**Background**

A research group that develops electronic skin needs something to show it on: a five-fingered, hand-worked demonstration hand on a skeletal forearm, with a sensing, warming skin. Visitors shake it, a member of staff closes it round objects, and the group's own bench instruments record what the skin feels. The forearm should look like exposed machinery, in black and gold.

**Goals**

- Hold a baseball (74 mm, 145 g), and pinch between thumb and index finger.
- Sense touch on every digit and on the back of the hand, the bend of every joint, temperature and humidity.
- Feel warm: 37 °C.
- Adjust in length by at least 20 mm, and lock against an 80 N pull.
- Survive a 200 N squeeze by the operator, a 20 N handshake on the back of the hand at full length, and a 10 N knock on a fingertip.
- Let staff take up slack in the finger drive with a screwdriver, without opening anything.

**Constraints**

- Five a year. Build cost about €3,000 each, with no money for tooling.
- Hand no longer than 160 mm from wrist to fingertip, and no wider than 90 mm across the knuckles.
- No longer than 530 mm at its shortest, to fit the carrying case. No heavier than 400 g.
- Operator's grip span no more than 100 mm at any setting.
- The bench gives 5 V at up to 1 A, and reads 80 lines through two 40-way connectors.
- Dry rooms, 18 to 28 °C. No touched surface above 43 °C (ISO 13732-1, long contact).
- The maker is a small university instrument workshop. It cannot make moulds or thin-film circuits, and one technician assembles everything by hand.

The designer's answer:

**What the loads come to**

1. **The handshake sizes the forearm.** At full reach the hand's load point is 156 mm ahead of the front guide: 20 N × 0.156 m = 3.1 N m. The baseball weighs only 1.4 N, so the grip can be light.

**Closing fifteen joints from one squeeze**

2. **One cord per digit, not rigid links.** Links would close all digits by fixed amounts, so five digits on a ball would need a balance linkage in the palm. A braided nylon cord of 0.8 mm and 400 mm length stretches instead, at 1.2 N/mm. Each digit stops on the work by itself.

3. **The stroke is 32 mm.** About 23 mm curls a finger, and 9 mm stretches its cord: 9 × 1.2 = 11 N left at full curl. A finger blocked from the start sees 32 × 1.2 = 38 N. The thumb's cord is set 8 mm slack, so it sees 29 N at most, and thumb and index finger meet in a pinch.

4. **Pinned joints, not living hinges.** A 0.5 mm nylon hinge bent 70° (1.22 rad) across the 3 mm slit strains by 0.5 × 1.22 / (2 × 3) = 10% at every closure, which is too much for sintered nylon. Each joint gets a 2 mm steel pin and a torsion spring of 0.45 mm wire. Wound up 60°, the spring gives 5.5 N mm. A 7 g digit with its weight 30 mm out needs 2 N mm.

5. **Stops are printed into the segments.** Sloped cheeks meet at full curl: 36° + 34° = 70° at most knuckles. A narrow bridge near the back stops opening. Segments are 12 mm wide, which fits four fingers into the width limit.

6. **The thumb swings by hand.** A fixed thumb suits either a pinch or a ball. This one turns 72° on a hollow pivot, with its cord passing along the axis. An O-ring squeezed 20% holds the setting, and the ball presses the thumb onto its stop.

**A forearm that lengthens without shutting the hand**

7. **The trigger rides on the sliding arm.** On the fixed housing, 25 mm of reach would pull every cord 25 mm, more than a full curl. The price is a grip span that grows by 25 mm, to 93 mm at its widest.

8. **A printed spine round an aluminium tube.** As a plain cantilever, an 11.5 mm square nylon spine, bored for the cords and grooved for the leads, would sag about 14 mm in the handshake. With a 7 × 1 mm tube bonded inside, it sags about 3 mm. If the tube took the whole moment, its stress would be 3,114 × 3.5 / 87 = 125 MPa; 6061-T6 yields near 275 MPa. A solid aluminium spine would be stiffer, but its window, groove and flare mean several milling set-ups, which the cost aim rules out. The tube also carries the cords, guides the trigger and holds its stop nut. At 200 N its thread root sees 200 / 12.4 = 16 MPa.

9. **The side rods earn their place.** A square spine with rounded corners and 0.25 mm play a side can twist about 3°. Two telescoping rods, 58.5 mm apart with 0.2 mm radial play, hold it to about 0.4°. They also give the forearm its look of machinery, with the small cylinder and ball stub, which are ornaments.

10. **A sprung pin locks the reach.** A friction clamp would depend on how hard someone tightens it. A 4 mm brass pin drops into one of three holes 12.5 mm apart. Between its own chamfer and the hole's countersink it bears on 1.45 mm of nylon: 80 / (4 × 1.45) = 14 MPa.

**A skin without moulds or thin film**

11. **Flat sheets, draped.** Moulded gloves would need a tool for each shape. Clear 0.5 mm silicone is laser-cut flat and bonded on. On the digits it meets the ends of gold pegs that stand 0.4 mm proud. That leaves room for a 0.3 mm mesh, 0.04 mm heater foil and 0.05 mm humidity discs.

12. **Carbon-filled silicone senses touch and stretch.** Serpentine tracks are cut from sheet. Thermistors are bought, and so are the humidity discs, because the workshop cannot make thin film.

13. **The 80 lines set the sensor count.** Each digit has 12 lines, the hand's mesh 9, and its 25 discs share 5 rows and 5 columns: 60 + 9 + 10 = 79. The last pin is a guard.

14. **Heat.** Each digit's three foil heaters have a track 0.25 mm wide and total 39 Ω with leads. A 0.16 mm track would total 60 Ω and warm a segment by only 13 K, from 18 to 31 °C. The hand's 0.2 mm wire, 0.25 mm over its enamel, has 16.5 Ω with leads; one of 0.25 mm bare would draw 25/11 = 2.3 W and take the total past the bench's 5 W. Power is 5 × 25/39 + 25/16.5 = 4.7 W, or 0.94 A. One transistor is to hold 37 °C and a second to cut out at 41 °C, each with its own thermistor under the hand's sheet; the transistors are not in the model yet.

15. **Leads.** Seven 1.1 mm leads lie in an 8.2 mm groove under the spine, pass both guides with it, and turn in a rolling loop to a clamp and keyed plugs on the board.

**Making five a year**

- Palm shells, finger roots, segments, spine, cuffs, pistons, ornaments, cap, sleeve, hub, base disc, stop collar, trigger, spools, lead clamp and housing: PA12, powder-printed, some painted gold. Walls are generally 1.6 mm; fits are 0.25 mm a side where parts slide and 0.15 mm where they sit. Pin eyes and seats are reamed.
- Barrels, base ring, lock knob and cylinder nose: turned aluminium, anodised gold. Pegs and stays are sawn, and the core tube is cut and threaded.
- Lock pin and tube nut: turned brass. Spring arbors: sawn brass tube.
- Springs: wound from steel wire.
- Skins, meshes and pad films: laser-cut silicone. Digit heaters: cut stainless foil, curled, gilded and lacquered.
- Lead board: etched FR4.
- Bought: cord, PTFE liners, hinge pins, screws, clip, O-ring, thermistors, humidity discs, heating wire, plugs and sockets.

**Assembly and service**

1. Pin each digit together from its root outward, with springs and arbors. Add pegs, cord, lead, heaters and sensors, then the skin with its mesh.
2. Bond the core tube into the spine.
3. Bed spine and finger roots in epoxy in the back shell, lay in the thumb, lead the cords through their liners into the tube, and screw on the waxed palm shell.
4. Add cuffs, small cylinder and pistons, then the hand's laminated skin.
5. Stack cap, sleeve, ball stub, hub, barrels and base disc, and screw them from behind. Add the base ring.
6. Pass the plugs through, slide in the arm, and fit lock, stop collar, trigger, return spring and nut.
7. Wind the cords on their spools, plug in and clamp the leads, and close the housing.

For slack, loosen a spool's screw, lift its 14-tooth foot out of its seat and turn it by one tooth: π × 7.2 / 14 = 1.6 mm of cord.

**Check against the brief**

None of the changes called for below is in the model yet: it still lacks the added bend gauges, the digits' own switches, the control and cut-out by hottest segment with their extra cores, and the board's bench sockets, fuse and heater control.

- Baseball and pinch: to be tested. The ball needs pad friction of about 0.5 with the palm down, by estimate.
- Touch, temperature and humidity: to be tested. The hand's discs lie under a cover and will respond slowly.
- Bend of every joint: missed, 13 of 16. Ring finger and thumb have hooked tips that fall away from the sheet, so their end joints have no gauge. Nor has the thumb's swivel. Before release a strip of the mesh must cross both end joints, on its present lines, and the swivel needs a gauge, on a line freed by reading two zones of the hand's mesh as one. How the strip is to lie on the hooked tips, whose backs are filled by disc and heater, and what gauge fits the swivel, have to be worked out.
- 37 °C: missed on the digits in a cool room. A segment's 0.20 W over about 10 cm² should raise it some 20 K, from 18 to 38 °C, but only if its heater stays on. Before release each digit needs a switch of its own, since the hand's thermistor now turns every heater off as soon as the hand is warm. To be tested on the hand, whose back must reach 37 °C on 1.5 W.
- 43 °C limit: missed. Only the hand's temperature controls the heaters, and in a 28 °C room a digit whose heater stays on would reach 28 + 20 = 48 °C. Before release, control and cut-out must also answer to the hottest segment of each digit, which a visitor's grip can keep from cooling, or the visitor could be burned. The cores this adds to leads and plugs have to be worked out. Until then nobody, staff included, touches the hand with the digits' heaters connected.
- Length adjustment: met, 25 mm where at least 20 mm is asked.
- 80 N pull: to be tested; 14 MPa in the spine.
- 200 N squeeze: to be tested. With every digit blocked, cords and return spring alone need about 190 N, a heavy squeeze. At the two longer settings the lock pin carries the whole squeeze: 200 / (4 × 1.45) = 34 MPa in the spine's nylon.
- 20 N handshake: to be tested. The thumb-side piston has an estimated margin of only 1.35 at its lasting strength, and the lead groove leaves the spine narrow lands to bear on.
- 10 N knock: to be tested. Pushed backward, 10 N × 57 mm over a 3.2 mm lever puts about 180 N on 5.3 mm² of bridge: 34 MPa, where the nylon yields near 45.
- Slack by screwdriver: met, but only with an offset one. The handle stands 58 mm behind the spools at full reach, and less at the other settings.
- Hand size: met, about 145 mm long (limit 160 mm) and 75 mm wide (limit 90 mm).
- Shortest length: met, about 479 mm (limit 530 mm).
- Grip span: met, 93 mm at most (limit 100 mm).
- Mass: 320 g estimated, to be weighed.
- Supply and lines: missed as yet. On paper the bench can serve the heaters' 0.94 A and the 79 sensor lines, with 0.06 A left for the heater control. The board's bench sockets, fuse and heater control are not modelled yet. The research group must first say which 40-way connectors its bench uses; then all of these have to be laid out on the board.
- Cost: not costed; parts and working hours have to be added up against the €3,000 before release. Printing, flat-cut skins and bought sensors serve it, and no part needs a mould.
- Assembly by one technician: not shown. Soldering a lead's 14 fine cores into its 1.27 mm pitch plug by hand has to be tried first.
- Accepted: finger roots are bonded in, so replacing a whole finger means breaking out epoxy.

design.py (build123d, millimetres) builds the pieces and their assembly, and ends with product, the parts list, where each made piece names the folder of its shop programs. Its other words: bodies: what moves as one, the first standing still; joins: how the copies of a body hold; joints: a tree, each at 0 in the pose drawn; after: joints that move first; holds_by: the pair that keeps a setting, or hand, or load; flexible: thin and springy; stops: copies that meet at the end of a range; couples: gears, screws, belts and cables; springs: their two ends; cables: drawn only; order: each copy with the way it comes from, and how far; show: about six seconds of the product at work; stands: false if it is held, hung or bolted down; mounted: what a wall, door or bench holds; slings: cloth or cord fast to two bodies; yearly: how many are made in a year; spec: the ratings, loads, sizes and flows of such a product; drives: what moves each axis; tools: tool points with their payload. Part 1 of 3:

FILE: design.py
"""A five-fingered hand with a sensing skin, on a hand-worked skeletal forearm.

The arm's own frame: X along the forearm, zero at the wide end of the cuff; Y toward the thumb; Z out of the back of the hand.
"""
import math
from collections import namedtuple
from functools import cache

from build123d import *


CUT, KEEP = Mode.SUBTRACT, Mode.INTERSECT
AXIS_HEIGHT = 62.1
HOME = Pos(0, 0, AXIS_HEIGHT) * Rot(90, 0, 0)
ALONG = Rot(0, 90, 0)  # lays a turned piece along the forearm
PLAY, SNUG, WALL = 0.25, 0.15, 1.6  # a side, for printed pieces that slide or sit; their wall
GRIP, REACH = 32, 25  # strokes of trigger (23 to curl a finger, and 9 that stretch its cord to 11 N) and arm

# Finger segments: origin on the pin they hang on, which lies at the centre of the round back; X toward the tip, Z toward the back
FINGER_W, NOSE, REAR = 12, 2.7, 5.7  # a joint's slit lies between the nose behind it and the segment's rear face
CROWN, BRIDGE_R, LOBE_EDGE = FINGER_W / 2, 4, 0.9  # the narrow bridge across each slit; the rounding of the lobes
LONG, SHORT, TIP = 19.5, 15.5, 22.5
BENT, HOOKED = 10, 27  # some joints stop this far short of straight
CHEEK, THUMB_CHEEK = 36, 11  # slopes of the front cheeks; a joint stops where its cheeks meet
CHEEK_OFFSET = 2.3  # from a pin to the planes of its cheeks
THROAT_Z, CHIN_Z, HEEL_Z = -4.2, -2.1, -4.6
TIP_HEEL_R, TIP_BELLY, TIP_POINT, TIP_TAPER = 4, (14.5, 12), (1.5, 2), (15.5, 4.2, 2)  # X and radius; Z and radius; from X, to half width, radius
CHANNEL_W, ROOF, TIP_POCKET = 7.8, 2.7, (14.4, -6.2, 2)  # the pocket's end, floor and corner
PRONG_R, PRONG_T, PRONG_ROOT = 2.5, 1.9, 7.3
PIN_D, PIN_L, PIN_KNURL, PIN_SEAT, PIN_RUN = 1.98, 12, (2.08, 2.1), 2, 2.1  # pins knurled at one end; seats and eyes are reamed
PEG_W, PEG_H, PEG_R, PEG_PROUD = 3.8, 2, 0.8, 0.4
PEG_L, PEG_Z, TIP_PEG, TIP_DEPTH = FINGER_W + 2 * PEG_PROUD, -5.2, (11.3, -4.2), 8.5
CORD_D, LINER_D = 0.8, 1.6  # nylon braid, 400 long: 1.2 N a mm, so 38 N and 8% at most; PTFE liners in the palm
LEAD_D, LEAD_Y, LEAD_Z, LEAD_HOLE, CORE_WIRE = 1.1, 1.05, -3.3, 1.6, 0.2  # round leads: 14 stranded cores of AWG 38 in a 0.1 jacket
TAP_BACK, TIP_TAP = 4.5, 11  # the hole for the lead's cores: behind each pin, and on a tip
COIL_WIRE, COIL_D, COIL_TURNS, COIL_PITCH, COIL_LEG = 0.45, 4.2, 6, 0.47, 5  # music wire
COIL_PRELOAD = 60  # degrees as it sits on its arbor
ARBOR_D, ARBOR_L = 3.3, 3.1  # a bush on each pin, which carries the coil; wound up, the coil's bore is 3.6
COIL_BORE = COIL_D - COIL_WIRE - 0.04
COIL_DROP = (COIL_BORE - ARBOR_D) / 2
KNUCKLE_L, KNUCKLE_FLOOR, GUIDE_X = 10, -8.2, -6.8
KNUCKLE_FLAT = (9.8, -6.2)  # the palm's face behind a knuckle, to each side of it
TAB_NECK, TAB_HEAD, TAB_Z = (3, 6.8), (2.5, 8.8), (-4.4, 4.5)  # length and width; underside and top from the passage
TAB_X = -KNUCKLE_L - TAB_NECK[0] - TAB_HEAD[0]
PASSAGE_Z, PASSAGE_L, PASSAGE_W, PASSAGE_H = -2.8, 10, 4.4, 6.2  # from a knuckle's tab through the shells into the palm
GUIDE_D, GUIDE_Z, LEAD_WAY_Z = 2, (-4, -5.9), -1.2  # the cord leaves a knuckle low, so that a finger bends there first

# From pin to pin; angle at rest; slopes of its rear and front cheeks; its lobes under the pin; X and Z of its peg
Segment = namedtuple("Segment", "length rest rear front depth peg")
KINDS = {
    "Long segment": Segment(LONG, 0, 34, CHEEK, 9, (12.2, PEG_Z)),
    "Bent segment": Segment(LONG, BENT, 34, CHEEK, 9, (12.2, PEG_Z)),
    "Short segment": Segment(SHORT, 0, 34, CHEEK, 8.3, (10.3, PEG_Z)),
    "Thumb base": Segment(21.5, 0, 34, THUMB_CHEEK, 11, (14, PEG_Z)),
    "Finger tip": Segment(TIP, 0, 22, None, TIP_DEPTH, TIP_PEG),
    "Hooked tip": Segment(TIP, HOOKED, 22, None, TIP_DEPTH, TIP_PEG),
}
SPRINGS = {0: "Joint spring", BENT: "Bent spring", HOOKED: "Hooked spring"}

# The fingers' hinges are rolled, so that they close toward the thumb
FINGER_ROLL, LITTLE_ROLL = 35, 42
Digit = namedtuple("Digit", "pin spread pitch roll kinds shut")  # shut: its share of the full curl when the empty hand closes
DIGITS = {
    "index": Digit((78.5, 22.4, 11), 0, 0, FINGER_ROLL, ("Long segment", "Long segment", "Finger tip"), 0.44),
    "middle": Digit((81, 3.8, 12.5), -6, 0, FINGER_ROLL, ("Long segment", "Bent segment", "Finger tip"), 1),
    "ring": Digit((78, -14, 12.5), -16, 0, FINGER_ROLL, ("Long segment", "Bent segment", "Hooked tip"), 1),
    "little": Digit((73.5, -34, 7.5), -25.5, 0, LITTLE_ROLL, ("Short segment", "Bent segment", "Finger tip"), 0.98),
    "thumb": Digit((43.4, 39.5, -3.7), 33, 20, -72, ("Thumb base", "Short segment", "Hooked tip"), 0.22),
}
FINGERS = list(DIGITS)[:4]

# The thumb's root is swung by hand in front of the palm, where the work presses it on its stop. Z runs out along the swivel
SWIVEL_BACK, SWIVEL_ANGLE, OPPOSE = 8, 25, 72  # behind the thumb's pin; from Y toward the wrist; range
BOSS_R, BOSS_TOP, BOSS_SEAT, BOSS_FLOOR, BOSS_LIP = 6.5, 5.3, -9, -6, -3.5  # the cord runs over the floor to its lip
PIVOT_D, PIVOT_SEAT, PIVOT_BORE, PIVOT_END = 8.6, 9, 3.4, -19
FRICTION_RING, FRICTION_GROOVE, FRICTION_Z = (6.5, 1.5), (6.6, 2.1), -14  # an O-ring, squeezed 20%
LUG_R, LUG_W, LUG_H, LUG_HEADING = 9.5, 3, 4, 170
BEARING_X, BEARING_SCREW, THUMB_ROOM, MOUND_END = (-13.2, 8), (-9.8, -13), 8.2, 1.5
POST_D, POST_Z = 8.4, -23.5  # a screw's boss, round which the thumb's liner turns into the pivot

# Skin: one loose sheet of soft clear silicone on each digit and one on the hand, each with a serpentine sensor mesh bonded to it and a heater under it.
SKIN_T, MESH_T, TRACK_W = 0.5, 0.3, 0.45
WAVE, WAVE_LEAN, ROW_PITCH = 1.3, 15, 2.6  # a mesh's horseshoes: their step along a row, and degrees past a half turn at each end; from row to row
SKIN_R = PEG_L / 2  # inside a digit's sheet, whose flanks are bonded to the ends of the pegs
SKIN_REAR, SKIN_HEM, ROOT_ROW = -2.5, 0.5, 0.8  # where it begins; its clear margin beyond the lobes; the first row of its mesh
Sheet = namedtuple("Sheet", "sag crown end rows")  # its slope from the knuckle; X of its front edge on crown and flank; rows of mesh on each segment
SHEETS = {"index": Sheet(0, 62.5, 62.5, (6, 6, 4)), "middle": Sheet(7, 62.5, 62.5, (6, 6, 4)), "ring": Sheet(6, 56, 61, (6, 6, 0)),
          "little": Sheet(7, 57, 57, (4, 6, 4)), "thumb": Sheet(0, 44, 58, (6, 4, 0))}
MESH_R = SKIN_R - MESH_T
MESH_LANE, MESH_WAVES, ROOT_WAVES = 1.3, 6, 10  # a digit's mesh runs out and back beside the crown, in rows this many horseshoes long; its first and last
FOIL_T, HEATER_TRACK, HEATER_PITCH, HEATER_ROWS = 0.04, 0.25, 0.9, 10
HEATER_HEM, HEATER_EAR, HEATER_LANE, HEATER_TAB = 0.1, -0.4, 2.3, 1.7  # a meander on each side of the crown, and two tabs beside the lead's hole
HEATER_L = (HEATER_ROWS - 1) * HEATER_PITCH + HEATER_TRACK
HEATER_VOLTS, DIGIT_OHMS, HAND_OHMS = 5, 39, 16.5  # three heaters in a row, and the hand's wire, with their leads
PAD_W, PAD_X, PAD_TOP = 6, 8, -0.8  # sensing film under a fingertip: width, rear edge, upper edge
BEAD_D, BEAD_L, BEAD_X, BEAD_Y = 1.3, 2.4, 9.5, 1.7
DISC_D, DISC_T, DISC_BACK = 4, 0.05, 2.9  # limp polyimide foil; on a digit it lies behind the lead's hole

# The hand's sheet lies on the ridges of the back and falls to each side in soft folds: the flat before each at the wrist, how far it fans out
# from the last, its angle and its radius. Places on it are X and Y in the flat
DRAPE = Pos(0, 0, 16.4) * Rot(0, -3, 0) * Rot(3, 0, 0)
FOLDS = {-1: [(2, 11.5, 11, 14), (2.5, 9.5, 30.5, 8), (3, -1.5, 24, 8)], 1: [(3, 13.5, 36.5, 8), (6, 0, -14, 12), (-4, 22, 35, 8)]}
SKIN_PLAN = [(1, 12), (11, 19.5), (19, 33, 8), (27, 41, 20), (38, 57, 2), (55, 42), (74, 26, 6), (77.5, 4, 20), (73, -20, 20), (70, -38, 10), (65, -45, 5), (0.5, -23)]
MESH_PLAN = [(3, 11), (12, 18), (20, 31), (28, 39), (37, 53), (54, 39), (70, 25), (71, 6), (67, -10), (63, -24), (59, -33), (34, -24), (3, -15)]
DISC_FIRST, DISC_GRID = (7.5, 4), (11, 12)
DISC_ROWS = {-2: range(2, 6), -1: range(6), 0: range(1, 6), 1: range(1, 6), 2: range(2, 6), 3: (3,)}
WIRE_HOLE, WIRE_HOLE_D = (8, 0), 3  # where the cores come up
WIRE_D, WIRE_LEGS, WIRE_FAN = 0.25, 12, ((13, -16, 15), (62, -32, 24))  # the hand's heater, a 0.2 wire, over its enamel; X and the span in Y at its rear and front
BOND = 0.18  # of adhesive under the mesh, in which wire and cores lie; mesh and discs are laminated in under a second sheet
MESH_LIFT = SKIN_T + BOND
COVER_LIFT = MESH_LIFT + MESH_T + DISC_T
HAND_BEADS = [(40, 2), (46, 2)]
BUS_W, MESH_ZONES = 0.6, 4  # the common bus down the middle of the mesh; the groups in which its rows are read on each side
MESH_TAPS = 2 * MESH_ZONES + 1

# Palm: sections at even steps from the wrist, as (Y, Z) from the little finger's edge over the back and round
PALM_STEP = 10
PALM_ROWS = [
    [(-17, 0), (-14, 10), (-7, 15), (-1, 16), (6, 15), (11, 13), (15, 8), (17, 0), (14, -10), (6, -15), (-5, -15), (-14, -10)],
    [(-18, 0), (-15, 10), (-8, 15), (-1, 16), (7, 16), (12, 13), (16, 8), (18, 0), (15, -10), (6, -15), (-5, -15), (-15, -10)],
    [(-21, 1), (-17, 11), (-9, 16), (0, 17), (9, 17), (15, 13), (23, 8), (29, -2), (22, -10), (9, -13), (-5, -12), (-17, -9)],
    [(-25, 2), (-21, 11), (-11, 16), (0, 17), (11, 18), (21, 13), (32, 8), (38, -2), (30, -10), (14, -11), (-4, -9), (-20, -8)],
    [(-29, 4), (-24, 12), (-13, 17), (1, 18), (14, 19), (26, 12), (41, 7), (47, -2), (38, -9), (19, -9), (-3, -7), (-23, -5)],
    [(-33, 5), (-28, 13), (-14, 17), (1, 19), (17, 19), (28, 13), (41, 7), (50, -1), (38, -6), (19, -6), (-3, -3), (-27, -3)],
    [(-37, 6), (-32, 14), (-16, 18), (2, 19), (19, 19), (27, 15), (33, 10), (36, 4), (30, -1), (16, -1), (-4, -1), (-31, -2)],
    [(-40, 7), (-34, 15), (-17, 19), (2, 19), (21, 18), (26, 16), (29, 12), (30, 8), (26, 3), (15, 2), (-5, 2), (-34, 0)],
    [(-43, 8), (-35, 15), (-18, 19), (2, 19), (21, 18), (26, 16), (29, 12), (30, 8), (26, 4), (15, 4), (-5, 4), (-35, 2)],
]
FURROWS = [0, 0, 0.5, 0.8, 1, 1.2, 1.2, 1.2, 1]  # between the four ridges of the back
PARTING = Plane((0, 0, 0), x_dir=(8, 0, 1), z_dir=(-1, 0, 8))
ROOM_PLAN = [(8, -30), (51, -42), (58, -23), (58, -12), (63, 2), (60, 28), (47, 30), (28, 50), (8, 30)]
WEB = [(47, 60), (47, 37), (52, 31.5, 8), (63, 30.5)]  # the shells' edge between thumb and index finger
RECESS = (2.5, 7, 12, 7.6)  # the window in the wrist block
HEEL_AT, HEEL_R = (22, 28.5, -4.8), 3.2  # the knob at the heel of the thumb's mound
PALM_SCREWS, PALM_BOSS, PALM_SEAT = [(4.5, -11.2), (4.5, 11.2), (54, -14), (58, 16)], 6.8, 4.4
EYE_Z, EYE_D = 7.5, 2.4  # the index finger's liner passes through the post

# Grip: the cords run through the spine's core tube to the trigger, whose stem slides on the tube's end
TUBE_D, TUBE_BORE, TUBE_X, TUBE_PITCH, TUBE_THREAD = 7, 5, (-263, 4), 0.5, 7
NUT_D, NUT_L, NUT_IN, NUT_HOLE, NUT_PINS = 10.4, 10, 5, 4, (1.5, 2, 3.6)  # holes for a pin spanner: size, depth, radius
NUT_X = TUBE_X[0] + NUT_IN
RETURN_WIRE, RETURN_D, RETURN_COILS, RETURN_FREE = 0.6, 8.6, 16, 68
STEM_D, STEM_GUIDE, STEM_PLAY = 13.6, 22, 0.2
CORD_SCREWS = {"index": (23, 1), "middle": (12.5, 0), "ring": (-12.5, 0), "little": (-23, -1), "thumb": (33.5, -1)}
CORD_LANES = {"index": 45, "middle": 110, "ring": 170, "little": 235, "thumb": 335}  # degrees round the tube
SPOOL_DRUM, SPOOL_FLANGE, SPOOL_SEAT = (6.4, 2), (9.6, 1), 0.3  # diameter and width; the face under its screw's head
SPOOL_TEETH, SPOOL_STAR, SPOOL_FOOT = 14, (3.7, 4.6), 1.5  # its toothed foot: a tooth takes up 1.6 of cord
TAP_ROOM = 1  # drilled beyond a blind thread

# Wrist and spine
HEAD_X, HEAD_FLANGE, HEAD_H = 8, (2, 5), 21
CUFF_L, CUFF_D, CUFF_GROOVE_X = 18.5, (22, 31.4), -6.5
CUFF_BEADS = [[(-18.3, 22), (-13, 23), (-7, 26), (-3, 32), (-0.2, 35)],
              [(-18.3, -15), (-15, -17), (-7, -36), (-3, -39), (-0.2, -36)]]  # X, degrees from the back
CUFF_PEG_X, CUFF_PEG_Y = -4, 11
NECK, NECK_R, NECK_X = 14, 2.5, -30
COLLAR_X, COLLAR_T, COLLAR_W, COLLAR_Z = -24.5, 4.8, 22.5, (-8, 16)
SPINE, SPINE_R, TAIL_X = 11.5, 1.2, -186
WINDOW_X, WINDOW_Y, WINDOW_FLOOR, WINDOW_SLOT = (-56.5, -31), (-2.8, 4), 4.3, (-0.6, 3)
FLARE = [(-63, SPINE, SPINE), (-67.5, 16, 15.5), (-70.7, 17.5, 16.5)]  # X, width, height; its rear face stops the arm on the front cap
STRUT_D, STRUT = 2.4, [(-26, 5.6, 7.2), (-45, 5.3, 6.6), (-60, 5.8, 6.8), (-70.5, 9.3, 8.7), (-80, 11.6, 9.7), (-87.5, 13, 10.2)]
CHEEK_RING = (-72.5, 4.5, 0.4)  # X, size and depth of the ring on the spine's cheeks
STUD_D, STUD_L, STUD_SLOT = 2.4, 1.6, 0.6  # pegs of the fittings
GROOVE_W, GROOVE_Z = 8.2, -4.45  # open along the palm side; seven leads are bedded in it with silicone
FLARE_BEAD, CUFF_SEAT = (1.4, 0.5), (18, 16, 6)  # the bead round the flare: width and height; the step between collar and cuff: width, height, corner

# Small cylinder
POT_AT, POT_X, POT_D, POT_BAND_D, POT_BANDS, POT_BAND = (-14, 6), (-62, -34.5), 10, 12, (-50.5, -36.5), 4
POT_STUD_Z, NOSE_L, NOSE_D, NOSE_STUD = 2, 9.5, (9.3, 8.4, 5.8), (5, 4)

# Side rods
FIN_Y, CRANK_Y, BARREL_D, FOOT_D, SPIGOT = 27.5, -31, 11, 8, (5, 1.5)
FIN_BARREL_L, FIN_GROOVES, FIN_GROOVE = 62, (13.5, 54), (9.6, 3)
CRANK_BARREL_L, CRANK_WAIST, CRANK_WAIST_D, BALL_AT, BALL_NECK, STUB_D = 67, (25, 36.5), 9.4, 57.5, (53, 8), 5.8
FIN_BORE, CRANK_BORE, BORE_DEPTH, ENGAGED, FOOT_PITCH, FOOT_THREAD = 5.5, 4, 35, 33, 0.45, 9.5
FIN_STEM_X, FIN_ROD_D, FIN_ROD_X = -66.5, 3.4, -44
SADDLE_X, SADDLE_STUDS, SADDLE_STUD_Z = (-55.5, -34.5), (-52, -38), -1.5
CRANK_SEAM = (13, 0.6, 10.7)  # place, width and root of the fine groove
CRANK, CRANK_WEB = [(-65, CRANK_Y), (-56, -25), (-57, -15)], (5, 1.2)
SHIELD_X, SHIELD_STUDS, SHIELD_STUD_Z = (-59, -29), (-56, -35), -2.2
STAY_X, STAY_D, STAY_SEAT, STAY_IN, STAY_FROM = -121, 3.5, 3.6, 2.5, 16.5

# Front cap, sleeve, hub and base
CAP_X, CAP_D, CAP_BLOCK = (-90.5, -81), 35.4, (-70.7, 15, 19)  # block: front, width, height
CORE_D, CORE_SCREW_R, CORE_SCREWS = 28, 11, (75, 180, 285)
SLEEVE_X, SLEEVE_D, SLEEVE_ROOT, RIBS = -126, 40, 35, 6
ORNAMENT_D, ORNAMENT_Z, ORNAMENT_X = 7, 14.3, -75.5
ORNAMENT_FLUTE, CAP_TROUGH = (3, 0.8, 12), (8.4, 1.2)  # width, depth and length of the flute along it; width and depth of the trough under it
STRUT_NOTCH = (5.4, 13.6)  # width and floor
CAP_SCOOP = (18, 1.6, 12)  # the hollow on the cap's thumb side: diameter, depth, degrees from Y
HUB_X, HUB_FLANGE, HUB_NECK_D, HUB_BAND = -142, (37, 1.7), 31.5, (35, 6.5)
BASE_X, BASE_T, BASE_PLATE, BASE_D, BASE_STEP_D = -143.5, 3.5, 2.4, 69, 44
SKIRT_D, SKIRT_BORE, SKIRT_GROOVE, SKIRT_END, KEY_W = 66.6, 61, (64, -158), -160.5, 6
RING_D, RING_L, RING_BEVEL, RING_LAND, RING_RELIEF = 81, 8, 2.5, 1.8, 74
RING_X = BASE_X - BASE_T - RING_L
LOCK_X, LOCK_ANGLE = -151, -15
LOCK = Pos(LOCK_X, 0, 0) * Rot(LOCK_ANGLE - 90, 0, 0)  # Z runs out along the lock pin
LOCK_D, LOCK_TIP, LOCK_STROKE, LOCK_STUB = 4, 3.7, 3.5, (2.95, 5)  # a sprung pin that drops into a hole of the spine
CLIP_Z, CLIP = 14, (3.2, 7, 0.6)  # DIN 6799: groove, outside, thickness
LOCK_WIRE, LOCK_SPRING_D, LOCK_COILS, LOCK_FREE, LOCK_SEAT = 0.5, 5.4, 10, 21, 29
SETTINGS, LOCK_HOLE = 3, 4.2  # lengths at which the arm locks
KNOB_D, KNOB_NECK, KNOB_L, KNOB_BORE = 6, 4.6, 9, 3
KNOB_Z = RING_D / 2 + 0.2

# Housing and handle
DRUM_D, DRUM_END = 77, -216
STOP_X, STOP_WALL = (TAIL_X + 0.3, RING_X - REACH), 2.2  # the collar that stops the arm on the base disc
COTTER_X, COTTER_Z, COTTER_SEAT, COTTER_SCREW = -183, 4.7, 8, (2.2, 19, 4.2, 1.8)  # a screw through the collar that lies in a notch of the spine
TRIGGER_X, TRIGGER_T = -270, 8
HANDLE_X, HANDLE_D, SPAN, ARM_W, ARM_H = -324, 20, 90, 9, 18
HOUSING_SCREWS, HOUSING_SEAT = [(x, s * y) for x, y in ((-165.5, 31.5), (DRUM_END - 6, 40), (HANDLE_X, SPAN / 2 - 2)) for s in (1, -1)], 3
BOARD_AT, BOARD_L, BOARD_W, BOARD_T, BOARD_R, BOARD_HOLE = (-190.5, 0, -21.5), 50, 54, 1.6, 2, 2.5
BOARD_HOLES = [(x, y) for x in (15, -12.5) for y in (-24, 24)]
CLAMP_X, CLAMP_W, CLAMP_H, CLAMP_FOOT, CLAMP_NIP = 4.5, 4.6, 6, 3, 0.1  # the bar that holds the leads on the board, bedded in silicone
CLAMP_HOLES = [(CLAMP_X, y) for _, y in BOARD_HOLES[:2]]
HEADER_Y, SUPPLY_Y, SUPPLY_W = 12.3, 7.5, 29  # two instrument sockets over the board's rear edge; supply socket and switch under it
PLUG_X, PLUG_PITCH, PLUG_ROWS, PLUG_GRID, PLUG_PIN = 18.8, 5.8, 8, 1.27, (0.4, 3)  # 2 x 8 pins, one left out as the key
PLUG_L, PLUG_W, PLUG_H, SOCKET_H = 10.6, 3.1, 4, 4.4
LEADS = ["discs", "layer", "little", "ring", "middle", "index", "thumb"]  # side by side, in the groove and on the board
LOOP_X, LOOP_Z = -202, -9  # where the leads turn, with the arm drawn in; their upper run
BOARD_SCREW, PALM_SCREW = (2.2, 6.5, 4.2, 1.8), (2.2, 9.5, 4.2, 1.8)  # thread, length, head, its height
HOUSING_SCREW, CORE_SCREW, BARREL_SCREW = (2.9, 9.5, 5.5, 2.4), (2.9, 13, 5.5, 2.4), (2.5, 10, 4.5, 2.5)
PILOT = 0.8


# ---------------------------------------------------------------- sketch and feature helpers
def outline(plane, corners):
    """A polygon on a plane; a third number rounds that corner."""
    with BuildSketch(plane) as sketch:
        Polygon(*[c[:2] for c in corners], align=None)
        for c in corners:
            if len(c) > 2:
                fillet(sketch.vertices().sort_by_distance((*c[:2], 0))[0], c[2])
    return sketch.sketch


def square(x, w, h, r, y=0, z=0):
    """A rounded rectangle across the forearm."""
    with BuildSketch(Plane.YZ.offset(x)) as sketch:
        with Locations((y, z)):
            RectangleRounded(w, h, r)
    return sketch.sketch


def block(xs, ys, zs, mode=Mode.ADD):
    low, high = Vector(min(xs), min(ys), min(zs)), Vector(max(xs), max(ys), max(zs))
    add(Solid.make_box(*(high - low), Plane(low)), mode=mode)


def bar(a, b, d, mode=Mode.ADD, end_d=None):
    """A round bar, cone or hole from a to b."""
    way = Vector(b) - Vector(a)
    at = Plane(a, z_dir=way)
    add(Solid.make_cone(d / 2, end_d / 2, way.length, at) if end_d else Solid.make_cylinder(d / 2, way.length, at), mode=mode)


def tapped(mouth, way, d, pitch, depth):
    """A blind thread at its major diameter, and the drilled room under it."""
    mouth, way = Vector(mouth), Vector(way)
    bar(mouth, mouth + way * depth, d, CUT)
    bar(mouth, mouth + way * (depth + TAP_ROOM), d - pitch, CUT)


def both(width):
    return -width / 2, width / 2


def polar(r, degrees):
    return r * math.cos(math.radians(degrees)), r * math.sin(math.radians(degrees))


def turned(point, degrees):
    return tuple(Vector(*point).rotate(Axis.Z, degrees))[:2]


def at(place, *point):
    return (place * Pos(*point)).position


# ---------------------------------------------------------------- digits
def knuckle_place(digit, rolled=True):
    pin, spread, pitch, roll = DIGITS[digit][:4]
    return Pos(*pin) * Rot(0, 0, spread) * Rot(0, pitch, 0) * Rot(roll * rolled, 0, 0)


def chain(digit, place=None):
    """Name, kind and place of each of a digit's three segments."""
    place, links = place or knuckle_place(digit), []
    for name in DIGITS[digit].kinds:
        place = place * Rot(0, KINDS[name].rest, 0)
        links.append((name, KINDS[name], place))
        place = place * Pos(KINDS[name].length, 0, 0)
    return links


def tap_x(kind):
    return TIP_TAP if kind.length == TIP else kind.length - TAP_BACK


def arch(x, r=CROWN, low=-20):
    """The section of a round back with straight flanks."""
    with BuildSketch(Plane.YZ.offset(x)) as sketch:
        with BuildLine():
            ThreePointArc((-r, 0), (0, r), (r, 0))
            Polyline((r, 0), (r, low), (-r, low), (-r, 0))
        make_face()
    return sketch.sketch


def cheek_x(slope, z):
    """Where a cheek's plane lies at height z, from its pin; a front cheek's slope is negative."""
    return CHEEK_OFFSET / math.cos(math.radians(slope)) - z * math.tan(math.radians(slope))


def bends(digit):
    """The range of each of a digit's joints, until a rear cheek closes flat on the cheek behind it."""
    kinds = [KINDS[name] for name in DIGITS[digit].kinds]
    return [behind + kind.rear - kind.rest for behind, kind in zip([CHEEK if digit in FINGERS else THUMB_CHEEK, *(kind.front for kind in kinds)], kinds)]


def rear_corners(kind):
    """A segment's rear face, down to its cheek. Where the joint bends less, the lobe swells back under the slit."""
    z = (cheek_x(kind.rear, 0) - REAR) / math.tan(math.radians(kind.rear))
    return [(REAR, CROWN + 1), *([(REAR, z, 1.5)] if z > HEEL_Z else [(REAR, -PRONG_R, 1), (cheek_x(kind.rear, HEEL_Z), HEEL_Z, 1)])]


def front_corners(pin_x, slope):
    """The nose of whatever carries a pin, from the throat up."""
    return [(pin_x + cheek_x(-slope, THROAT_Z), THROAT_Z, 3), (pin_x + NOSE, CHIN_Z, 1.2), (pin_x + NOSE, CROWN + 1)]


def lobe_corners(kind):
    """Two arcs round a lobe from cheek to cheek, as full as the cheeks' stop faces allow."""
    z = -kind.depth
    rear, front = cheek_x(kind.rear, z), kind.length + cheek_x(-kind.front, z)
    turns = [math.tan(math.radians(90 - slope) / 2) for slope in (kind.rear, kind.front)]
    last = min((front - rear) * turns[1] / sum(turns), kind.depth + THROAT_Z - 0.8)
    return [(rear, z, (front - rear - last - 0.2) / turns[0]), (front, z, last / turns[1])]


def pin_seat(x, place=Location()):
    """The press seat of a hinge pin, with a lead-in at each mouth."""
    bar(at(place, x, -FINGER_W, 0), at(place, x, FINGER_W, 0), PIN_SEAT, CUT)
    for side in (1, -1):
        bar(at(place, x, side * (FINGER_W / 2 - 0.45), 0), at(place, x, side * (FINGER_W / 2 + 0.65), 0), PIN_SEAT - 0.1, CUT, PIN_SEAT + 1)


def tongue(rest):
    """A narrow bridge across the slit, which butts on the nose behind it as the joint's opening stop, and two prongs under it."""
    outer, behind = CHANNEL_W / 2 - PLAY, Rot(0, -rest, 0)
    inner = outer - PRONG_T
    with BuildPart() as fork:
        block((0, NOSE), both(2 * outer), both(2 * PRONG_R))
        block((0, NOSE), both(2 * inner), both(2 * PRONG_R), CUT)
        extrude(arch(0, BRIDGE_R), NOSE, mode=KEEP)
    with BuildPart() as part:
        loft([behind * arch(NOSE, BRIDGE_R, -PRONG_R), arch(REAR, BRIDGE_R, -PRONG_R), arch(PRONG_ROOT, BRIDGE_R, -PRONG_R)], ruled=True)
        block((0, PRONG_ROOT), both(2 * outer), both(FINGER_W), KEEP)
        block((0, PRONG_ROOT), both(2 * inner), (-CROWN, ROOF), CUT)
        add(behind * fork.part)
        for side in (1, -1):
            bar((0, side * outer, 0), (0, side * inner, 0), 2 * PRONG_R)
            block((REAR, PRONG_ROOT), (side * inner, side * (outer + 0.5)), (-PRONG_R, ROOF + 0.3))
        bar((0, -outer, 0), (0, outer, 0), PIN_RUN, CUT)
        for y in (outer, -inner):  # lead-ins for the pin
            bar((0, y - 0.3, 0), (0, y + 0.1, 0), PIN_RUN, CUT, PIN_RUN + 0.8)
    return part.part


def rear_features(kind):
    """The tongue; the peg's window; the lead's hole."""
    add(tongue(kind.rest))
    extrude(peg_section(Plane.XZ.shift_origin((kind.peg[0], 0, kind.peg[1])), SNUG), FINGER_W, both=True, mode=CUT)
    lead_hole(tap_x(kind))


def lead_hole(x):
    bar((x, 0, ROOF - 1), (x, 0, FINGER_W), LEAD_HOLE, CUT)


def peg_section(plane, grow=0):
    with BuildSketch(plane) as sketch:
        RectangleRounded(PEG_W + 2 * grow, PEG_H + 2 * grow, PEG_R + grow)
    return sketch.sketch


def segment(name):
    kind = KINDS[name]
    with BuildPart() as part:
        extrude(arch(0), kind.length + REAR)
        extrude(outline(Plane.XZ, [*rear_corners(kind), *lobe_corners(kind), *front_corners(kind.length, kind.front)]), FINGER_W, both=True, mode=KEEP)
        fillet(part.edges().filter_by(lambda e: e.bounding_box().size.X < kind.length - REAR), LOBE_EDGE)
        block((0, 2 * kind.length), both(CHANNEL_W), (-20, ROOF), CUT)
        rear_features(kind)
        pin_seat(kind.length)
    return part.part


def make_long_segment():
    return segment("Long segment")


def make_bent_segment():
    return segment("Bent segment")


def make_short_segment():
    return segment("Short segment")


def make_thumb_base():
    return segment("Thumb base")


def tip_corners(kind):
    """A fingertip from the side: rear face, heel, and the belly that sweeps up to its point."""
    z = -kind.depth
    return [*rear_corners(kind), (cheek_x(kind.rear, z), z, TIP_HEEL_R), (TIP_BELLY[0], z, TIP_BELLY[1]), (TIP, *TIP_POINT), (TIP, CROWN + 1)]


def fingertip(name):
    kind, (start, half, r) = KINDS[name], TIP_TAPER
    plan = [(0, 0), (0, CROWN), (start, CROWN, 20), (TIP + 0.3, half, r), (TIP + 0.3, 0)]
    with BuildPart() as part:
        revolve(outline(Plane.XY, plan), Axis.X, 180)
        extrude(outline(Plane.XY, [*plan[1:-1], *[(x, -y, *r) for x, y, *r in plan[-2:0:-1]]]), 20, dir=(0, 0, -1))
        extrude(outline(Plane.XZ, tip_corners(kind)), FINGER_W, both=True, mode=KEEP)
        faces = part.faces().filter_by(lambda f: abs(f.center().Y) < 0.1 and abs(f.normal_at().Y) < 0.01 and f.center().Z < CROWN / 2 + 0.5)
        fillet([e for e in part.edges() if sum(e in f.edges() for f in faces) == 1], LOBE_EDGE)
        extrude(outline(Plane.XZ, [(0, ROOF), (0, TIP_POCKET[1]), TIP_POCKET, (TIP_POCKET[0], ROOF)]), CHANNEL_W / 2, both=True, mode=CUT)
        rear_features(kind)
        for y in both(2 * BEAD_Y):  # for the thermistor, and the core to the pad's rear edge
            bar((BEAD_X, y, TIP_POCKET[1] + 0.1), (BEAD_X, y, -FINGER_W), LEAD_HOLE, CUT)
        bar((TIP_PEG[0], 0, PAD_TOP - 1), (TIP, 0, PAD_TOP - 1), LEAD_HOLE, CUT)  # the core to its front edge
    return part.part


def make_finger_tip():
    return fingertip("Finger tip")


def make_hooked_tip():
    return fingertip("Hooked tip")


def knuckle_head(length, slope):
    """What a digit's first segment hangs on."""
    with BuildPart() as part:
        extrude(arch(-length), length + NOSE + 1)
        chin = cheek_x(-slope, KNUCKLE_FLOOR)
        extrude(outline(Plane.XZ, [(-KNUCKLE_L - 1, CROWN + 1), (-KNUCKLE_L - 1, KNUCKLE_FLOOR), (chin, KNUCKLE_FLOOR, 3), *front_corners(0, slope)]),
                FINGER_W, both=True, mode=KEEP)
        fillet(part.edges().filter_by(lambda e: e.center().X > 0.1 - length and not (e.center().Z > CHIN_Z and e.bounding_box().size.X > 5)), LOBE_EDGE)
    return part.part


def knuckle_tab(roll, gap=0):
    """The tab that the palm shells trap; it stands square to their parting. With a gap: its socket, and the passage behind it."""
    with BuildPart() as part:
        neck, (low, high) = TAB_X + TAB_HEAD[0], (TAB_Z[0] - gap, TAB_Z[1] + gap)
        for x0, x1, wide in ((neck, 1 - KNUCKLE_L, TAB_NECK[1]), (TAB_X - gap, neck + gap, TAB_HEAD[1])):
            y, lead = wide / 2 + gap, wide / 5
            half = [(y - lead, low), (y, low + lead), (y, high - lead), (y - lead, high)]
            extrude(outline(Plane.YZ.offset(x0), [*half, *[(-y, z) for y, z in half[::-1]]]), x1 - x0)
        if gap:
            block((TAB_X - PASSAGE_L, TAB_X), both(PASSAGE_W), both(PASSAGE_H))
    return Pos(0, 0, PASSAGE_Z) * Rot(-roll, 0, 0) * part.part


def knuckle(roll):
    with BuildPart() as part:
        add(knuckle_head(KNUCKLE_L, CHEEK))
        add(knuckle_tab(roll))
        block((GUIDE_X, NOSE + 1), both(CHANNEL_W), (-12, ROOF), CUT)
        rear, front = Vector(TAB_X, 0, GUIDE_Z[0]), Vector(GUIDE_X, 0, GUIDE_Z[1])
        bar(rear - (front - rear) / 10, front + (front - rear) / 10, GUIDE_D, CUT)
        bar((TAB_X, 0, LEAD_WAY_Z), (GUIDE_X, 0, LEAD_WAY_Z), LEAD_HOLE, CUT)
        lead_hole(-TAP_BACK)
        pin_seat(0)
    return part.part


def make_knuckle():
    return knuckle(FINGER_ROLL)


def make_little_knuckle():
    return knuckle(LITTLE_ROLL)


THUMB = knuckle_place("thumb")
SWIVEL = Plane(at(THUMB, -SWIVEL_BACK, 0, 0), x_dir=(*polar(1, SWIVEL_ANGLE), 0), z_dir=(*polar(1, SWIVEL_ANGLE + 90), 0)).location
ON_ROOT = SWIVEL.inverse() * THUMB  # the thumb's hinge, seen from the swivel
THUMB_HEADING = DIGITS["thumb"].pitch


def make_thumb_root():
    """A knuckle on a hollow pivot, along Z. Its lug is both stops, and keeps it in the shells."""
    with BuildPart() as head:
        add(ON_ROOT * knuckle_head(SWIVEL_BACK - 1, THUMB_CHEEK))
        flanks = [turned((x, y), THUMB_HEADING) for x, y in ((0, -FINGER_W), (20, -FINGER_W), (20, BOSS_R + 0.1), (0, BOSS_R + 0.1))]
        extrude(outline(Plane.XY.offset(BOSS_SEAT + 0.5), flanks), 20, mode=KEEP)
    with BuildPart() as room:
        block((GUIDE_X, NOSE + 1), both(CHANNEL_W), (BOSS_FLOOR, ROOF))
        block((BOSS_LIP, NOSE + 1), both(CHANNEL_W), (-12, ROOF))
        bar((-TAP_BACK, 0, ROOF - 1), (-TAP_BACK, 0, FINGER_W), LEAD_HOLE)
    with BuildPart() as part:
        r, bore, (groove, wide), end = PIVOT_D / 2, PIVOT_BORE / 2, FRICTION_GROOVE, PIVOT_END + 0.5
        a, b = FRICTION_Z - wide / 2, FRICTION_Z + wide / 2
        side = [(0, BOSS_TOP), (BOSS_R, BOSS_TOP, 5), (BOSS_R, BOSS_SEAT), (r, BOSS_SEAT), (r, b), (groove / 2, b), (groove / 2, a), (r, a),
                (r, end + 0.6), (r - 0.6, end), (0, end)]
        revolve(outline(Plane.XZ, side), Axis.Z)
        add(head.part)
        lug = [turned((x, y), LUG_HEADING) for x, y in ((r, -LUG_W / 2), (LUG_R, -LUG_W / 2), (LUG_R, LUG_W / 2), (r, LUG_W / 2))]
        extrude(outline(Plane.XY.offset(BOSS_SEAT), lug), LUG_H)
        way = [(0, end), (bore + 0.6, end), (bore, end + 1), (bore, BOSS_FLOOR + 0.4, 2.5), (r, BOSS_FLOOR + 0.4), (r, -2), (0, -2)]
        revolve(outline(Plane.XZ, way), Axis.Z, mode=CUT)
        add(ON_ROOT * room.part, mode=CUT)
        pin_seat(0, ON_ROOT)
    return part.part


def make_cord_peg():
    with BuildPart() as part:
        extrude(peg_section(Plane.XY), PEG_L / 2, both=True)
    return part.part


def make_spring_arbor():
    with BuildPart() as part:
        Cylinder(ARBOR_D / 2, ARBOR_L)
        Hole(PIN_RUN / 2)
    return part.part


def leg_lift():
    """The angle at which a torsion spring's leg reaches the roof, with the coil pressed on its arbor."""
    return math.degrees(math.asin((ROOF + COIL_DROP - COIL_WIRE / 2) / math.hypot(COIL_LEG, COIL_D / 2)) - math.atan2(COIL_D / 2, COIL_LEG))


def coil_turns(rest):
    return COIL_TURNS + (rest - 2 * leg_lift()) / 360


def coil_legs(rest):
    """Foot and tip of the rear and front legs of a joint's torsion spring, which is wound about Z."""
    half = COIL_PITCH * coil_turns(rest) / 2
    legs = ((leg_lift(), -COIL_LEG, -half), (rest - leg_lift(), COIL_LEG, half))
    return [((*turned((0, -COIL_D / 2), angle), z), (*turned((reach, -COIL_D / 2), angle), z)) for angle, reach, z in legs]


def torsion_spring(rest):
    with BuildPart() as part:
        Cylinder((COIL_D + COIL_WIRE) / 2 + 0.02, COIL_PITCH * (coil_turns(rest) + 1))  # the coils as a plain ring
        Hole(COIL_BORE / 2)
        for foot, tip in coil_legs(rest):
            bar(foot, tip, COIL_WIRE)
    return part.part


def make_joint_spring():
    return torsion_spring(0)


def make_bent_spring():
    return torsion_spring(BENT)


def make_hooked_spring():
    return torsion_spring(HOOKED)


# ---------------------------------------------------------------- skin
Arc = namedtuple("Arc", "start heading length turn")


def along(arc, share, aside=0):
    """The point at this share of an arc, and this far to its left."""
    turn = arc.turn * share
    chord = arc.length * share * (math.sin(math.radians(turn / 2)) / math.radians(turn / 2) if turn else 1)
    return [sum(v) for v in zip(arc.start, polar(chord, arc.heading + turn / 2), polar(aside, arc.heading + turn + 90))]


def tangent_arcs(nodes, heading):
    """A smooth line in the flat, with one arc or straight from each node to the next."""
    arcs = []
    for a, b in zip(nodes, nodes[1:]):
        half = round((math.degrees(math.atan2(b[1] - a[1], b[0] - a[0])) - heading + 180) % 360 - 180, 6)
        arcs.append(Arc(a, heading, math.dist(a, b) * (math.radians(half) / math.sin(math.radians(half)) if half else 1), 2 * half))
        heading += 2 * half
    return arcs


def track(arcs, lay):
    """A track of film along these arcs; lay(x, y, height) drapes the flat."""
    corners, faces, ends = [(TRACK_W / 2, 0), (TRACK_W / 2, MESH_T), (-TRACK_W / 2, MESH_T), (-TRACK_W / 2, 0)], [], []
    for k in range(0, len(arcs), MESH_WAVES):
        run = arcs[k:k + MESH_WAVES]
        spots = [(run[0], 0), *((arc, j / n) for arc in run for n in [max(5, round(arc.length / 0.7))] for j in range(1, n + 1))]
        steps = [sum(arc.length for arc in run[:run.index(on)]) + on.length * share for on, share in spots]
        rails = [Edge.make_spline([lay(*along(*spot, aside), high) for spot in spots], parameters=steps) for aside, high in corners]
        faces += [Face.make_surface_from_curves(a, b) for a, b in zip(rails, [*rails[1:], rails[0]])]
        ends += [[rail.start_point() for rail in rails], [rail.end_point() for rail in rails]]
    faces += [Face.make_surface_from_curves(Edge.make_line(a, b), Edge.make_line(d, c)) for a, b, c, d in (ends[0], ends[-1])]
    return Solid(Shell(faces)).fix()


def skin_chain(digit):
    """A digit's sheet is a straight trough that rests on its highest joint. Its place on the knuckle, and the segments as seen from it."""
    slope = Rot(0, SHEETS[digit].sag, 0)
    lift = max(0, *(at(place, kind.length + NOSE, 0, 0).Z for _, kind, place in chain(digit, slope.inverse())))
    place = slope * Pos(0, 0, lift)
    return place, chain(digit, place.inverse())


def skin_place(digit):
    return knuckle_place(digit) * skin_chain(digit)[0]


def skin_hem(digit):
    """The edge of a flank, from the round of the back at the knuckle, past the lobes, to the round at the tip. Beside a hooked tip it runs on as a flap."""
    links, (_, crown, end, _) = skin_chain(digit)[1], SHEETS[digit]
    side = lambda place, x, z: (round(at(place, x, 0, z).X, 1), round(at(place, x, 0, z).Z, 1))
    lobes = [(*side(place, kind.peg[0], -kind.depth - SKIN_HEM), 6) for _, kind, place in links]
    low, high = (side(links[-1][2], TIP, z)[1] for z in (THROAT_Z, CROWN - 1))
    return [(SKIN_REAR, 0), (SKIN_REAR, side(links[0][2], 0, THROAT_Z)[1], 3), *lobes, (end, low, 4), *[(end, high, 4)] * (crown < end), (crown, 0)]


def digit_skin(digit):
    rear, (_, crown, end, _) = SKIN_REAR, SHEETS[digit]
    with BuildPart() as part:
        extrude(arch(rear, SKIN_R + SKIN_T, -TIP - CROWN), end - rear)
        extrude(arch(rear, SKIN_R, -TIP - CROWN), end - rear, mode=CUT)
        extrude(outline(Plane.XZ, [(rear, FINGER_W), *skin_hem(digit)[1:None if crown < end else -1], (crown, FINGER_W)]), FINGER_W, both=True, mode=KEEP)
    return part.part


def make_index_skin():
    return digit_skin("index")


def make_middle_skin():
    return digit_skin("middle")


def make_ring_skin():
    return digit_skin("ring")


def make_little_skin():
    return digit_skin("little")


def make_thumb_skin():
    return digit_skin("thumb")


def over_digit(x, y, high):
    """A point of a mesh's flat, whose Y runs round from the crown, as it lies inside a digit's sheet."""
    middle = MESH_R + MESH_T / 2
    turn = max(-math.pi / 2, min(math.pi / 2, y / middle))
    return x, (MESH_R + high) * math.sin(turn), (MESH_R + high) * math.cos(turn) - abs(y - turn * middle)


MESH_SIZES = {"index": "Long", "middle": "Long", "ring": "Ring", "little": "Little", "thumb": "Thumb"}


def digit_rows(digit):
    """X of a digit's rows: one on its root, and pairs on each segment. Only the two lanes beside the crown cross the joints, as their gauges."""
    rows, pin = [ROOT_ROW], 0
    for name, count in zip(DIGITS[digit].kinds, SHEETS[digit].rows):
        rows += [pin + REAR + WAVE + k * ROW_PITCH for k in range(count)]
        pin += KINDS[name].length
    return rows


def mesh_arcs(digit):
    """From one flank of the root to the tip, and back on the other side of the crown."""
    row = lambda waves: [MESH_LANE + k * WAVE for k in range(waves + 1)]
    out = [(x, y) for k, x in enumerate(digit_rows(digit)) for y in row(MESH_WAVES if k else ROOT_WAVES)[::1 if k % 2 else -1]]
    return tangent_arcs([*out, *[(x, -y) for x, y in out[::-1]]], WAVE_LEAN)


def digit_mesh(digit):
    with BuildPart() as part:
        add(track(mesh_arcs(digit), over_digit), clean=False)
    return part.part


def make_long_mesh():
    return digit_mesh("index")


def make_ring_mesh():
    return digit_mesh("ring")


def make_little_mesh():
    return digit_mesh("little")


def make_thumb_mesh():
    return digit_mesh("thumb")


def heater_gap(k):
    """From and to, in X, of the gap behind row k."""
    x = k * HEATER_PITCH - HEATER_L / 2
    return x - HEATER_PITCH + HEATER_TRACK, x

def make_heater_mesh():
    """One track, aft on one side of the crown and forward on the other. Origin under the lead's hole, where it begins and ends."""
    with BuildPart() as part:
        extrude(arch(-HEATER_L / 2, CROWN + FOIL_T), HEATER_L)
        extrude(arch(-HEATER_L / 2), HEATER_L, mode=CUT)
        split(bisect_by=Plane.XY.offset(HEATER_EAR), keep=Keep.TOP)
        inner = HEATER_L / 2 - HEATER_TRACK
        block((-inner, HEATER_L), both(2 * FINGER_W), (HEATER_HEM, -FINGER_W), CUT)  # the first row keeps two ears, by which it is formed
        block((-inner, LEAD_HOLE / 2), both(2 * HEATER_LANE), both(TIP), CUT)
        block((0, HEATER_L), both(2 * HEATER_TAB), both(TIP), CUT)
        for side in (1, -1):
            block((0, inner), (side * (HEATER_TAB + HEATER_TRACK), side * HEATER_LANE), both(TIP), CUT)
            for k in range(1, HEATER_ROWS):
                if k % 2:
                    block(heater_gap(k), (side * HEATER_LANE, side * FINGER_W), (HEATER_HEM + HEATER_TRACK, FINGER_W), CUT)
                else:
                    block(heater_gap(k), (side * (HEATER_LANE + HEATER_TRACK), side * FINGER_W), both(TIP), CUT)
    return part.part


def make_pad_film():
    """Sensing film on the face that grips, read from end to end, over a thermistor: it feels keys and ball."""
    side, (a, b) = outline(Plane.XZ, tip_corners(KINDS["Finger tip"])), pad_slope()
    with BuildPart() as part:
        extrude(offset(side, SKIN_T, mode=Mode.PRIVATE), PAD_W / 2, both=True)
        extrude(side, PAD_W, both=True, mode=CUT)
        split(bisect_by=Plane.YZ.offset(PAD_X), keep=Keep.TOP)
        split(bisect_by=Plane(b, z_dir=b - a), keep=Keep.BOTTOM)
        split(bisect_by=Plane.XY, keep=Keep.BOTTOM)
    return part.part


def pad_slope():
    """The corner of a tip's belly, and the pad's front edge on the slope beyond it."""
    a, b = Vector(TIP_BELLY[0], 0, -TIP_DEPTH), Vector(TIP, 0, TIP_POINT[0])
    return a, a + (b - a) * ((PAD_TOP - a.Z) / (b.Z - a.Z))


def spun(x, y, degrees):
    c, s = polar(1, degrees)
    return x * c - y * s, x * s + y * c


def allowance(fold, middle):
    """The flat that a fold takes up, in a film whose middle lies this far over the sheet's underside."""
    return math.radians(fold[2]) * (math.copysign(fold[3], fold[2]) + middle)


def folded(x, y, z, folds, middle):
    if not folds:
        return x, y, z
    (width, fan, angle, radius), bend = folds[0], allowance(folds[0], middle)
    u, v = spun(x, y - width, -fan)
    if v <= 0:
        return x, y, z
    r, share = math.copysign(radius, angle), min(v / bend, 1)
    u, v, z = folded(u, v - bend, z, folds[1:], middle) if v > bend else (u, 0, z)
    v, z = spun(v, z + r, -angle * share)
    x, y = spun(u, v, fan)
    return x, y + width, z - r


def on_hand(x, y, lift=0, middle=SKIN_T / 2):
    """A point of the flat, this far over the underside of the hand's sheet."""
    side = 1 if y > 0 else -1
    x, y, z = folded(x, side * y, lift, FOLDS[side], middle)
    return at(DRAPE, x, side * y, z)


def on_mesh(x, y, high=0):
    return on_hand(x, y, MESH_LIFT + high, MESH_LIFT + MESH_T / 2)


def hand_sheet(lift):
    """Flats and folds, one after the other from the middle out."""
    with BuildPart() as part:
        for side, folds in FOLDS.items():
            beyond = lambda face, y=0: face.split(Plane((0, side * y, 0), z_dir=(0, side, 0)), Keep.TOP)
            flat, place = beyond(outline(Plane.XY, SKIN_PLAN).face()), DRAPE * Pos(0, 0, lift)
            for width, fan, angle, radius in folds:
                start, r = Pos(0, side * width) * Rot(0, 0, side * fan), math.copysign(radius, angle) + lift
                flat, place, bend = start.inverse() * flat, place * start, allowance((width, fan, angle, radius), lift + SKIN_T / 2)
                rolled = lambda share: Pos(0, 0, -r) * Rot(-side * angle * share, 0, 0) * Pos(0, -side * bend * share, r)
                extrude(place * (flat - beyond(flat)), SKIN_T, dir=at(place, 0, 0, 1) - place.position)
                with BuildPart(mode=Mode.PRIVATE) as fold:
                    revolve(outline(Plane.XZ, [(-10, 0), (100, 0), (100, SKIN_T), (-10, SKIN_T)]), Axis((0, 0, -r), (-side * angle, 0, 0)), abs(angle))
                    extrude(rolled(0.5) * flat, radius / 2, both=True, mode=KEEP)
                add(place * fold.part)
                flat, place = Pos(0, -side * bend) * beyond(flat, bend), place * rolled(1) * Pos(0, side * bend)
            extrude(place * flat, SKIN_T, dir=at(place, 0, 0, 1) - place.position)
    return part.part


def make_hand_skin():
    with BuildPart() as part:
        add(hand_sheet(0))
        bar(on_hand(*WIRE_HOLE, -1), on_hand(*WIRE_HOLE, 1), WIRE_HOLE_D, CUT)
    return part.part


def make_hand_cover():
    return hand_sheet(COVER_LIFT)


def plan_span(x):
    """How far the hand's mesh may reach to each side at this X."""
    edges = zip(MESH_PLAN, [*MESH_PLAN[1:], MESH_PLAN[0]])
    ys = [a[1] + (b[1] - a[1]) * (x - a[0]) / (b[0] - a[0]) for a, b in edges if min(a[0], b[0]) <= x < max(a[0], b[0])]
    return min(ys), max(ys)


MESH_X = min(x for x, _ in MESH_PLAN), max(x for x, _ in MESH_PLAN)
HAND_ROWS = [MESH_X[0] + k * ROW_PITCH for k in range(math.ceil((MESH_X[1] - MESH_X[0]) / ROW_PITCH))]
CREST = WAVE / 2 * math.tan(math.radians(45 + WAVE_LEAN / 2))  # of a horseshoe, from its row's line
BUS_X = HAND_ROWS[0] - CREST - TRACK_W / 2, HAND_ROWS[-1] + CREST + TRACK_W


def hand_row(x, side):
    """A row of the hand's mesh, from the crest of a horseshoe at the bus out to the hem."""
    waves = int(abs(plan_span(x)[side > 0]) / WAVE)
    return tangent_arcs([(x + CREST, side * BUS_W / 2), *[(x, side * (BUS_W + WAVE) / 2 + side * k * WAVE) for k in range(waves)]], side * 90)


def make_hand_mesh():
    """A comb: each row is read between the bus and its end at the hem."""
    with BuildPart() as part:
        with BuildSketch(Plane(DRAPE).offset(MESH_LIFT)):
            with Locations((sum(BUS_X) / 2, 0)):
                Rectangle(BUS_X[1] - BUS_X[0], BUS_W)
        extrude(amount=MESH_T)
        add([track(hand_row(x, side), on_mesh) for x in HAND_ROWS for side in (1, -1)], clean=False)
    return part.part


DISC_LINES = [[(DISC_FIRST[0] + DISC_GRID[0] * column, DISC_FIRST[1] + DISC_GRID[1] * row) for column in columns] for row, columns in DISC_ROWS.items()]
DISC_SPOTS = [spot for line in DISC_LINES for spot in line]


def disc_places():
    return [Plane(on_mesh(*spot, MESH_T), z_dir=on_mesh(*spot, 1) - on_mesh(*spot)).location for spot in DISC_SPOTS]


def wire_spots():
    """From the hole at the wrist, in a fan of legs across the hand's sheet, and back to it."""
    ends = [[(x, y0 + (y1 - y0) * k / (WIRE_LEGS - 1)) for x, y0, y1 in WIRE_FAN[::(-1) ** k]] for k in range(WIRE_LEGS)]
    (x, y), rim = WIRE_HOLE, WIRE_HOLE_D / 2
    corners = [(x, y - rim), (x + 2, ends[0][0][1] + 1), *(end for leg in ends for end in leg), (x + 2, ends[-1][1][1] - 1), (x, y + rim)]
    spots = [[a[i] + (b[i] - a[i]) * j / n for i in (0, 1)] for a, b in zip(corners, corners[1:]) for n in [math.ceil(math.dist(a, b) / 1.5)] for j in range(n)]
    return [on_hand(*spot, SKIN_T + WIRE_D / 2) for spot in (*spots, corners[-1])]


# ---------------------------------------------------------------- palm
def refined(points, closed):
    """Twice as many points on a smooth curve through the given ones."""
    p = [points[-1], *points, *points[:2]] if closed else [2 * points[0] - points[1], *points, 2 * points[-1] - points[-2]]
    out = [q for a, b, c, d in zip(p, p[1:], p[2:], p[3:]) for q in (b, (9 * (b + c) - a - d) / 16)]
    return out if closed else [*out, points[-1]]


@cache
def palm_grid():
    """Point and outward normal all over the palm: two rows to each section, four points to each of its own."""
    rows = [refined([Vector(k * PALM_STEP, y, z) for y, z in row], True) for k, row in enumerate(PALM_ROWS)]
    rows = [refined([p - Vector(0, 0, furrow * (j in (3, 5, 7))) for j, p in enumerate(row)], True) for row, furrow in zip(rows, FURROWS)]
    rows = list(zip(*(refined(line, False) for line in zip(*rows))))
    along = lambda i, j: rows[min(i + 1, len(rows) - 1)][j] - rows[max(i - 1, 0)][j]
    return [[(p, along(i, j).cross(row[(j + 1) % len(row)] - row[j - 1]).normalized()) for j, p in enumerate(row)] for i, row in enumerate(rows)]


@cache
def palm_body(grow=0):
    sections = []
    for row in palm_grid():
        points = [p + Vector(0, n.Y, n.Z) * (grow / (1 - n.X ** 2)) for p, n in row[-8:] + row[:-8]]
        sections.append(Wire([Edge.make_spline(points, periodic=True, parameters=list(range(len(points) + 1)))]))
    return Solid.make_loft(sections)


def parting_z(x):
    return x * PARTING.x_dir.Z / PARTING.x_dir.X


def knuckle_line():
    """The palm's front in plan: a flat behind each finger's knuckle."""
    flats = [tuple(at(knuckle_place(f, False), -KNUCKLE_L - SNUG, y, 0))[:2] for f in FINGERS for y in (KNUCKLE_FLAT[0], -20 if f == "little" else KNUCKLE_FLAT[1])]
    return [(-1, 60), *WEB, *flats, (-1, flats[-1][1])]


def thumb_fan(z, start, sides):
    """What the thumb sweeps as it is swung, from this far out and this far to each side of it."""
    first, last, far = THUMB_HEADING, THUMB_HEADING + OPPOSE, 40
    middle = turned((start / math.cos(math.radians(OPPOSE / 2)), 0), first + OPPOSE / 2)
    return outline(Plane.XY.offset(z), [turned((start, -sides[0]), first), turned((far, -sides[0]), first), turned((far, 0), first + OPPOSE / 2),
                                        turned((far, sides[1]), last), turned((start, sides[1]), last), middle])


def thumb_room():
    """The pivot's bearing, the lug's pocket, and the room in which the thumb swings and bends."""
    with BuildPart() as part:
        bar((0, 0, PIVOT_END - 0.2), (0, 0, BOSS_SEAT), PIVOT_SEAT)
        bar((0, 0, BOSS_SEAT), (0, 0, 20), 2 * (BOSS_R + PLAY))
        extrude(thumb_fan(BOSS_SEAT, 0, (BOSS_R + 0.4,) * 2), 30)
        extrude(thumb_fan(BOSS_SEAT + LUG_H + WALL, 0, (THUMB_ROOM,) * 2), 30)
        extrude(thumb_fan(PIVOT_END + WALL, 8.5, (5, 11)), BOSS_SEAT - PIVOT_END - WALL)
        block((-20, 30), both(60), (MOUND_END, 30))
        first, last, far = LUG_HEADING, LUG_HEADING + OPPOSE, 2 * LUG_R
        with BuildPart():
            extrude(outline(Plane.XY.offset(BOSS_SEAT), [turned((0, -LUG_W / 2), first), turned((far, -LUG_W / 2), first),
                                                         turned((far, LUG_W / 2), last), turned((0, LUG_W / 2), last)]), LUG_H + PLAY)
            bar((0, 0, BOSS_SEAT), (0, 0, 0), 2 * (LUG_R + 0.4), KEEP)
    return SWIVEL * part.part


POST_X = -(POST_D + LINER_D) / 2
POST = at(SWIVEL, POST_X, 0, POST_Z)


def thumb_block(below):
    """The solid end of the thumb's mound, and the post, from the back of the hand to this far below the swivel's axis."""
    with BuildPart() as part:
        ys = (-30, below)
        block(BEARING_X, ys, (PIVOT_END, 20))
        block((0, 40), ys, (BOSS_SEAT - WALL, 20))
        block((POST_X - POST_D / 2 + 0.5, POST_X), ys, (POST_Z, PIVOT_END))
        bar((POST_X, ys[0], POST_Z), (POST_X, ys[1], POST_Z), POST_D)
        if below:  # the wall round the room in which the thumb bends
            block((0, 40), (-3.5, below), (PIVOT_END, 0))
    return SWIVEL * part.part


def palm_screws():
    """Where each screw crosses the parting, which steps down to the swivel's axis at the thumb."""
    return [*(Vector(x, y, parting_z(x)) for x, y in PALM_SCREWS), POST, at(SWIVEL, BEARING_SCREW[0], 0, BEARING_SCREW[1])]


@cache
def palm_hollow():
    """Both shells as one, with the room for what they hold."""
    with BuildPart() as room:
        extrude(outline(Plane.XY, ROOM_PLAN), 30, both=True)
        add(thumb_block(30), mode=CUT)
        split(bisect_by=Plane(SWIVEL).offset(MOUND_END - WALL), keep=Keep.BOTTOM)
        for x, y in PALM_SCREWS[2:]:
            bar((x, y, -30), (x, y, 30), PALM_BOSS, CUT)
        add(palm_body(-WALL), mode=KEEP)
    with BuildPart() as part:
        extrude(outline(Plane.XY, knuckle_line()), 30, both=True)
        add(thumb_room(), mode=CUT)
        add([knuckle_place(f) * knuckle_tab(DIGITS[f].roll, SNUG) for f in FINGERS], mode=CUT)
        with BuildPart(mode=CUT):
            block((-1, HEAD_X + 1), both(NECK + 2 * SNUG), both(NECK + 2 * SNUG))
            block((HEAD_FLANGE[0] - SNUG, HEAD_FLANGE[1] + SNUG), both(NECK + 2 * SNUG), both(HEAD_H + 2 * SNUG))
        add([Pos(point) * screw_way(PALM_SEAT, PALM_SCREW) for point in palm_screws()], mode=CUT)
        add(palm_body(), mode=KEEP)
        add(room.part, mode=CUT)
    return part.part
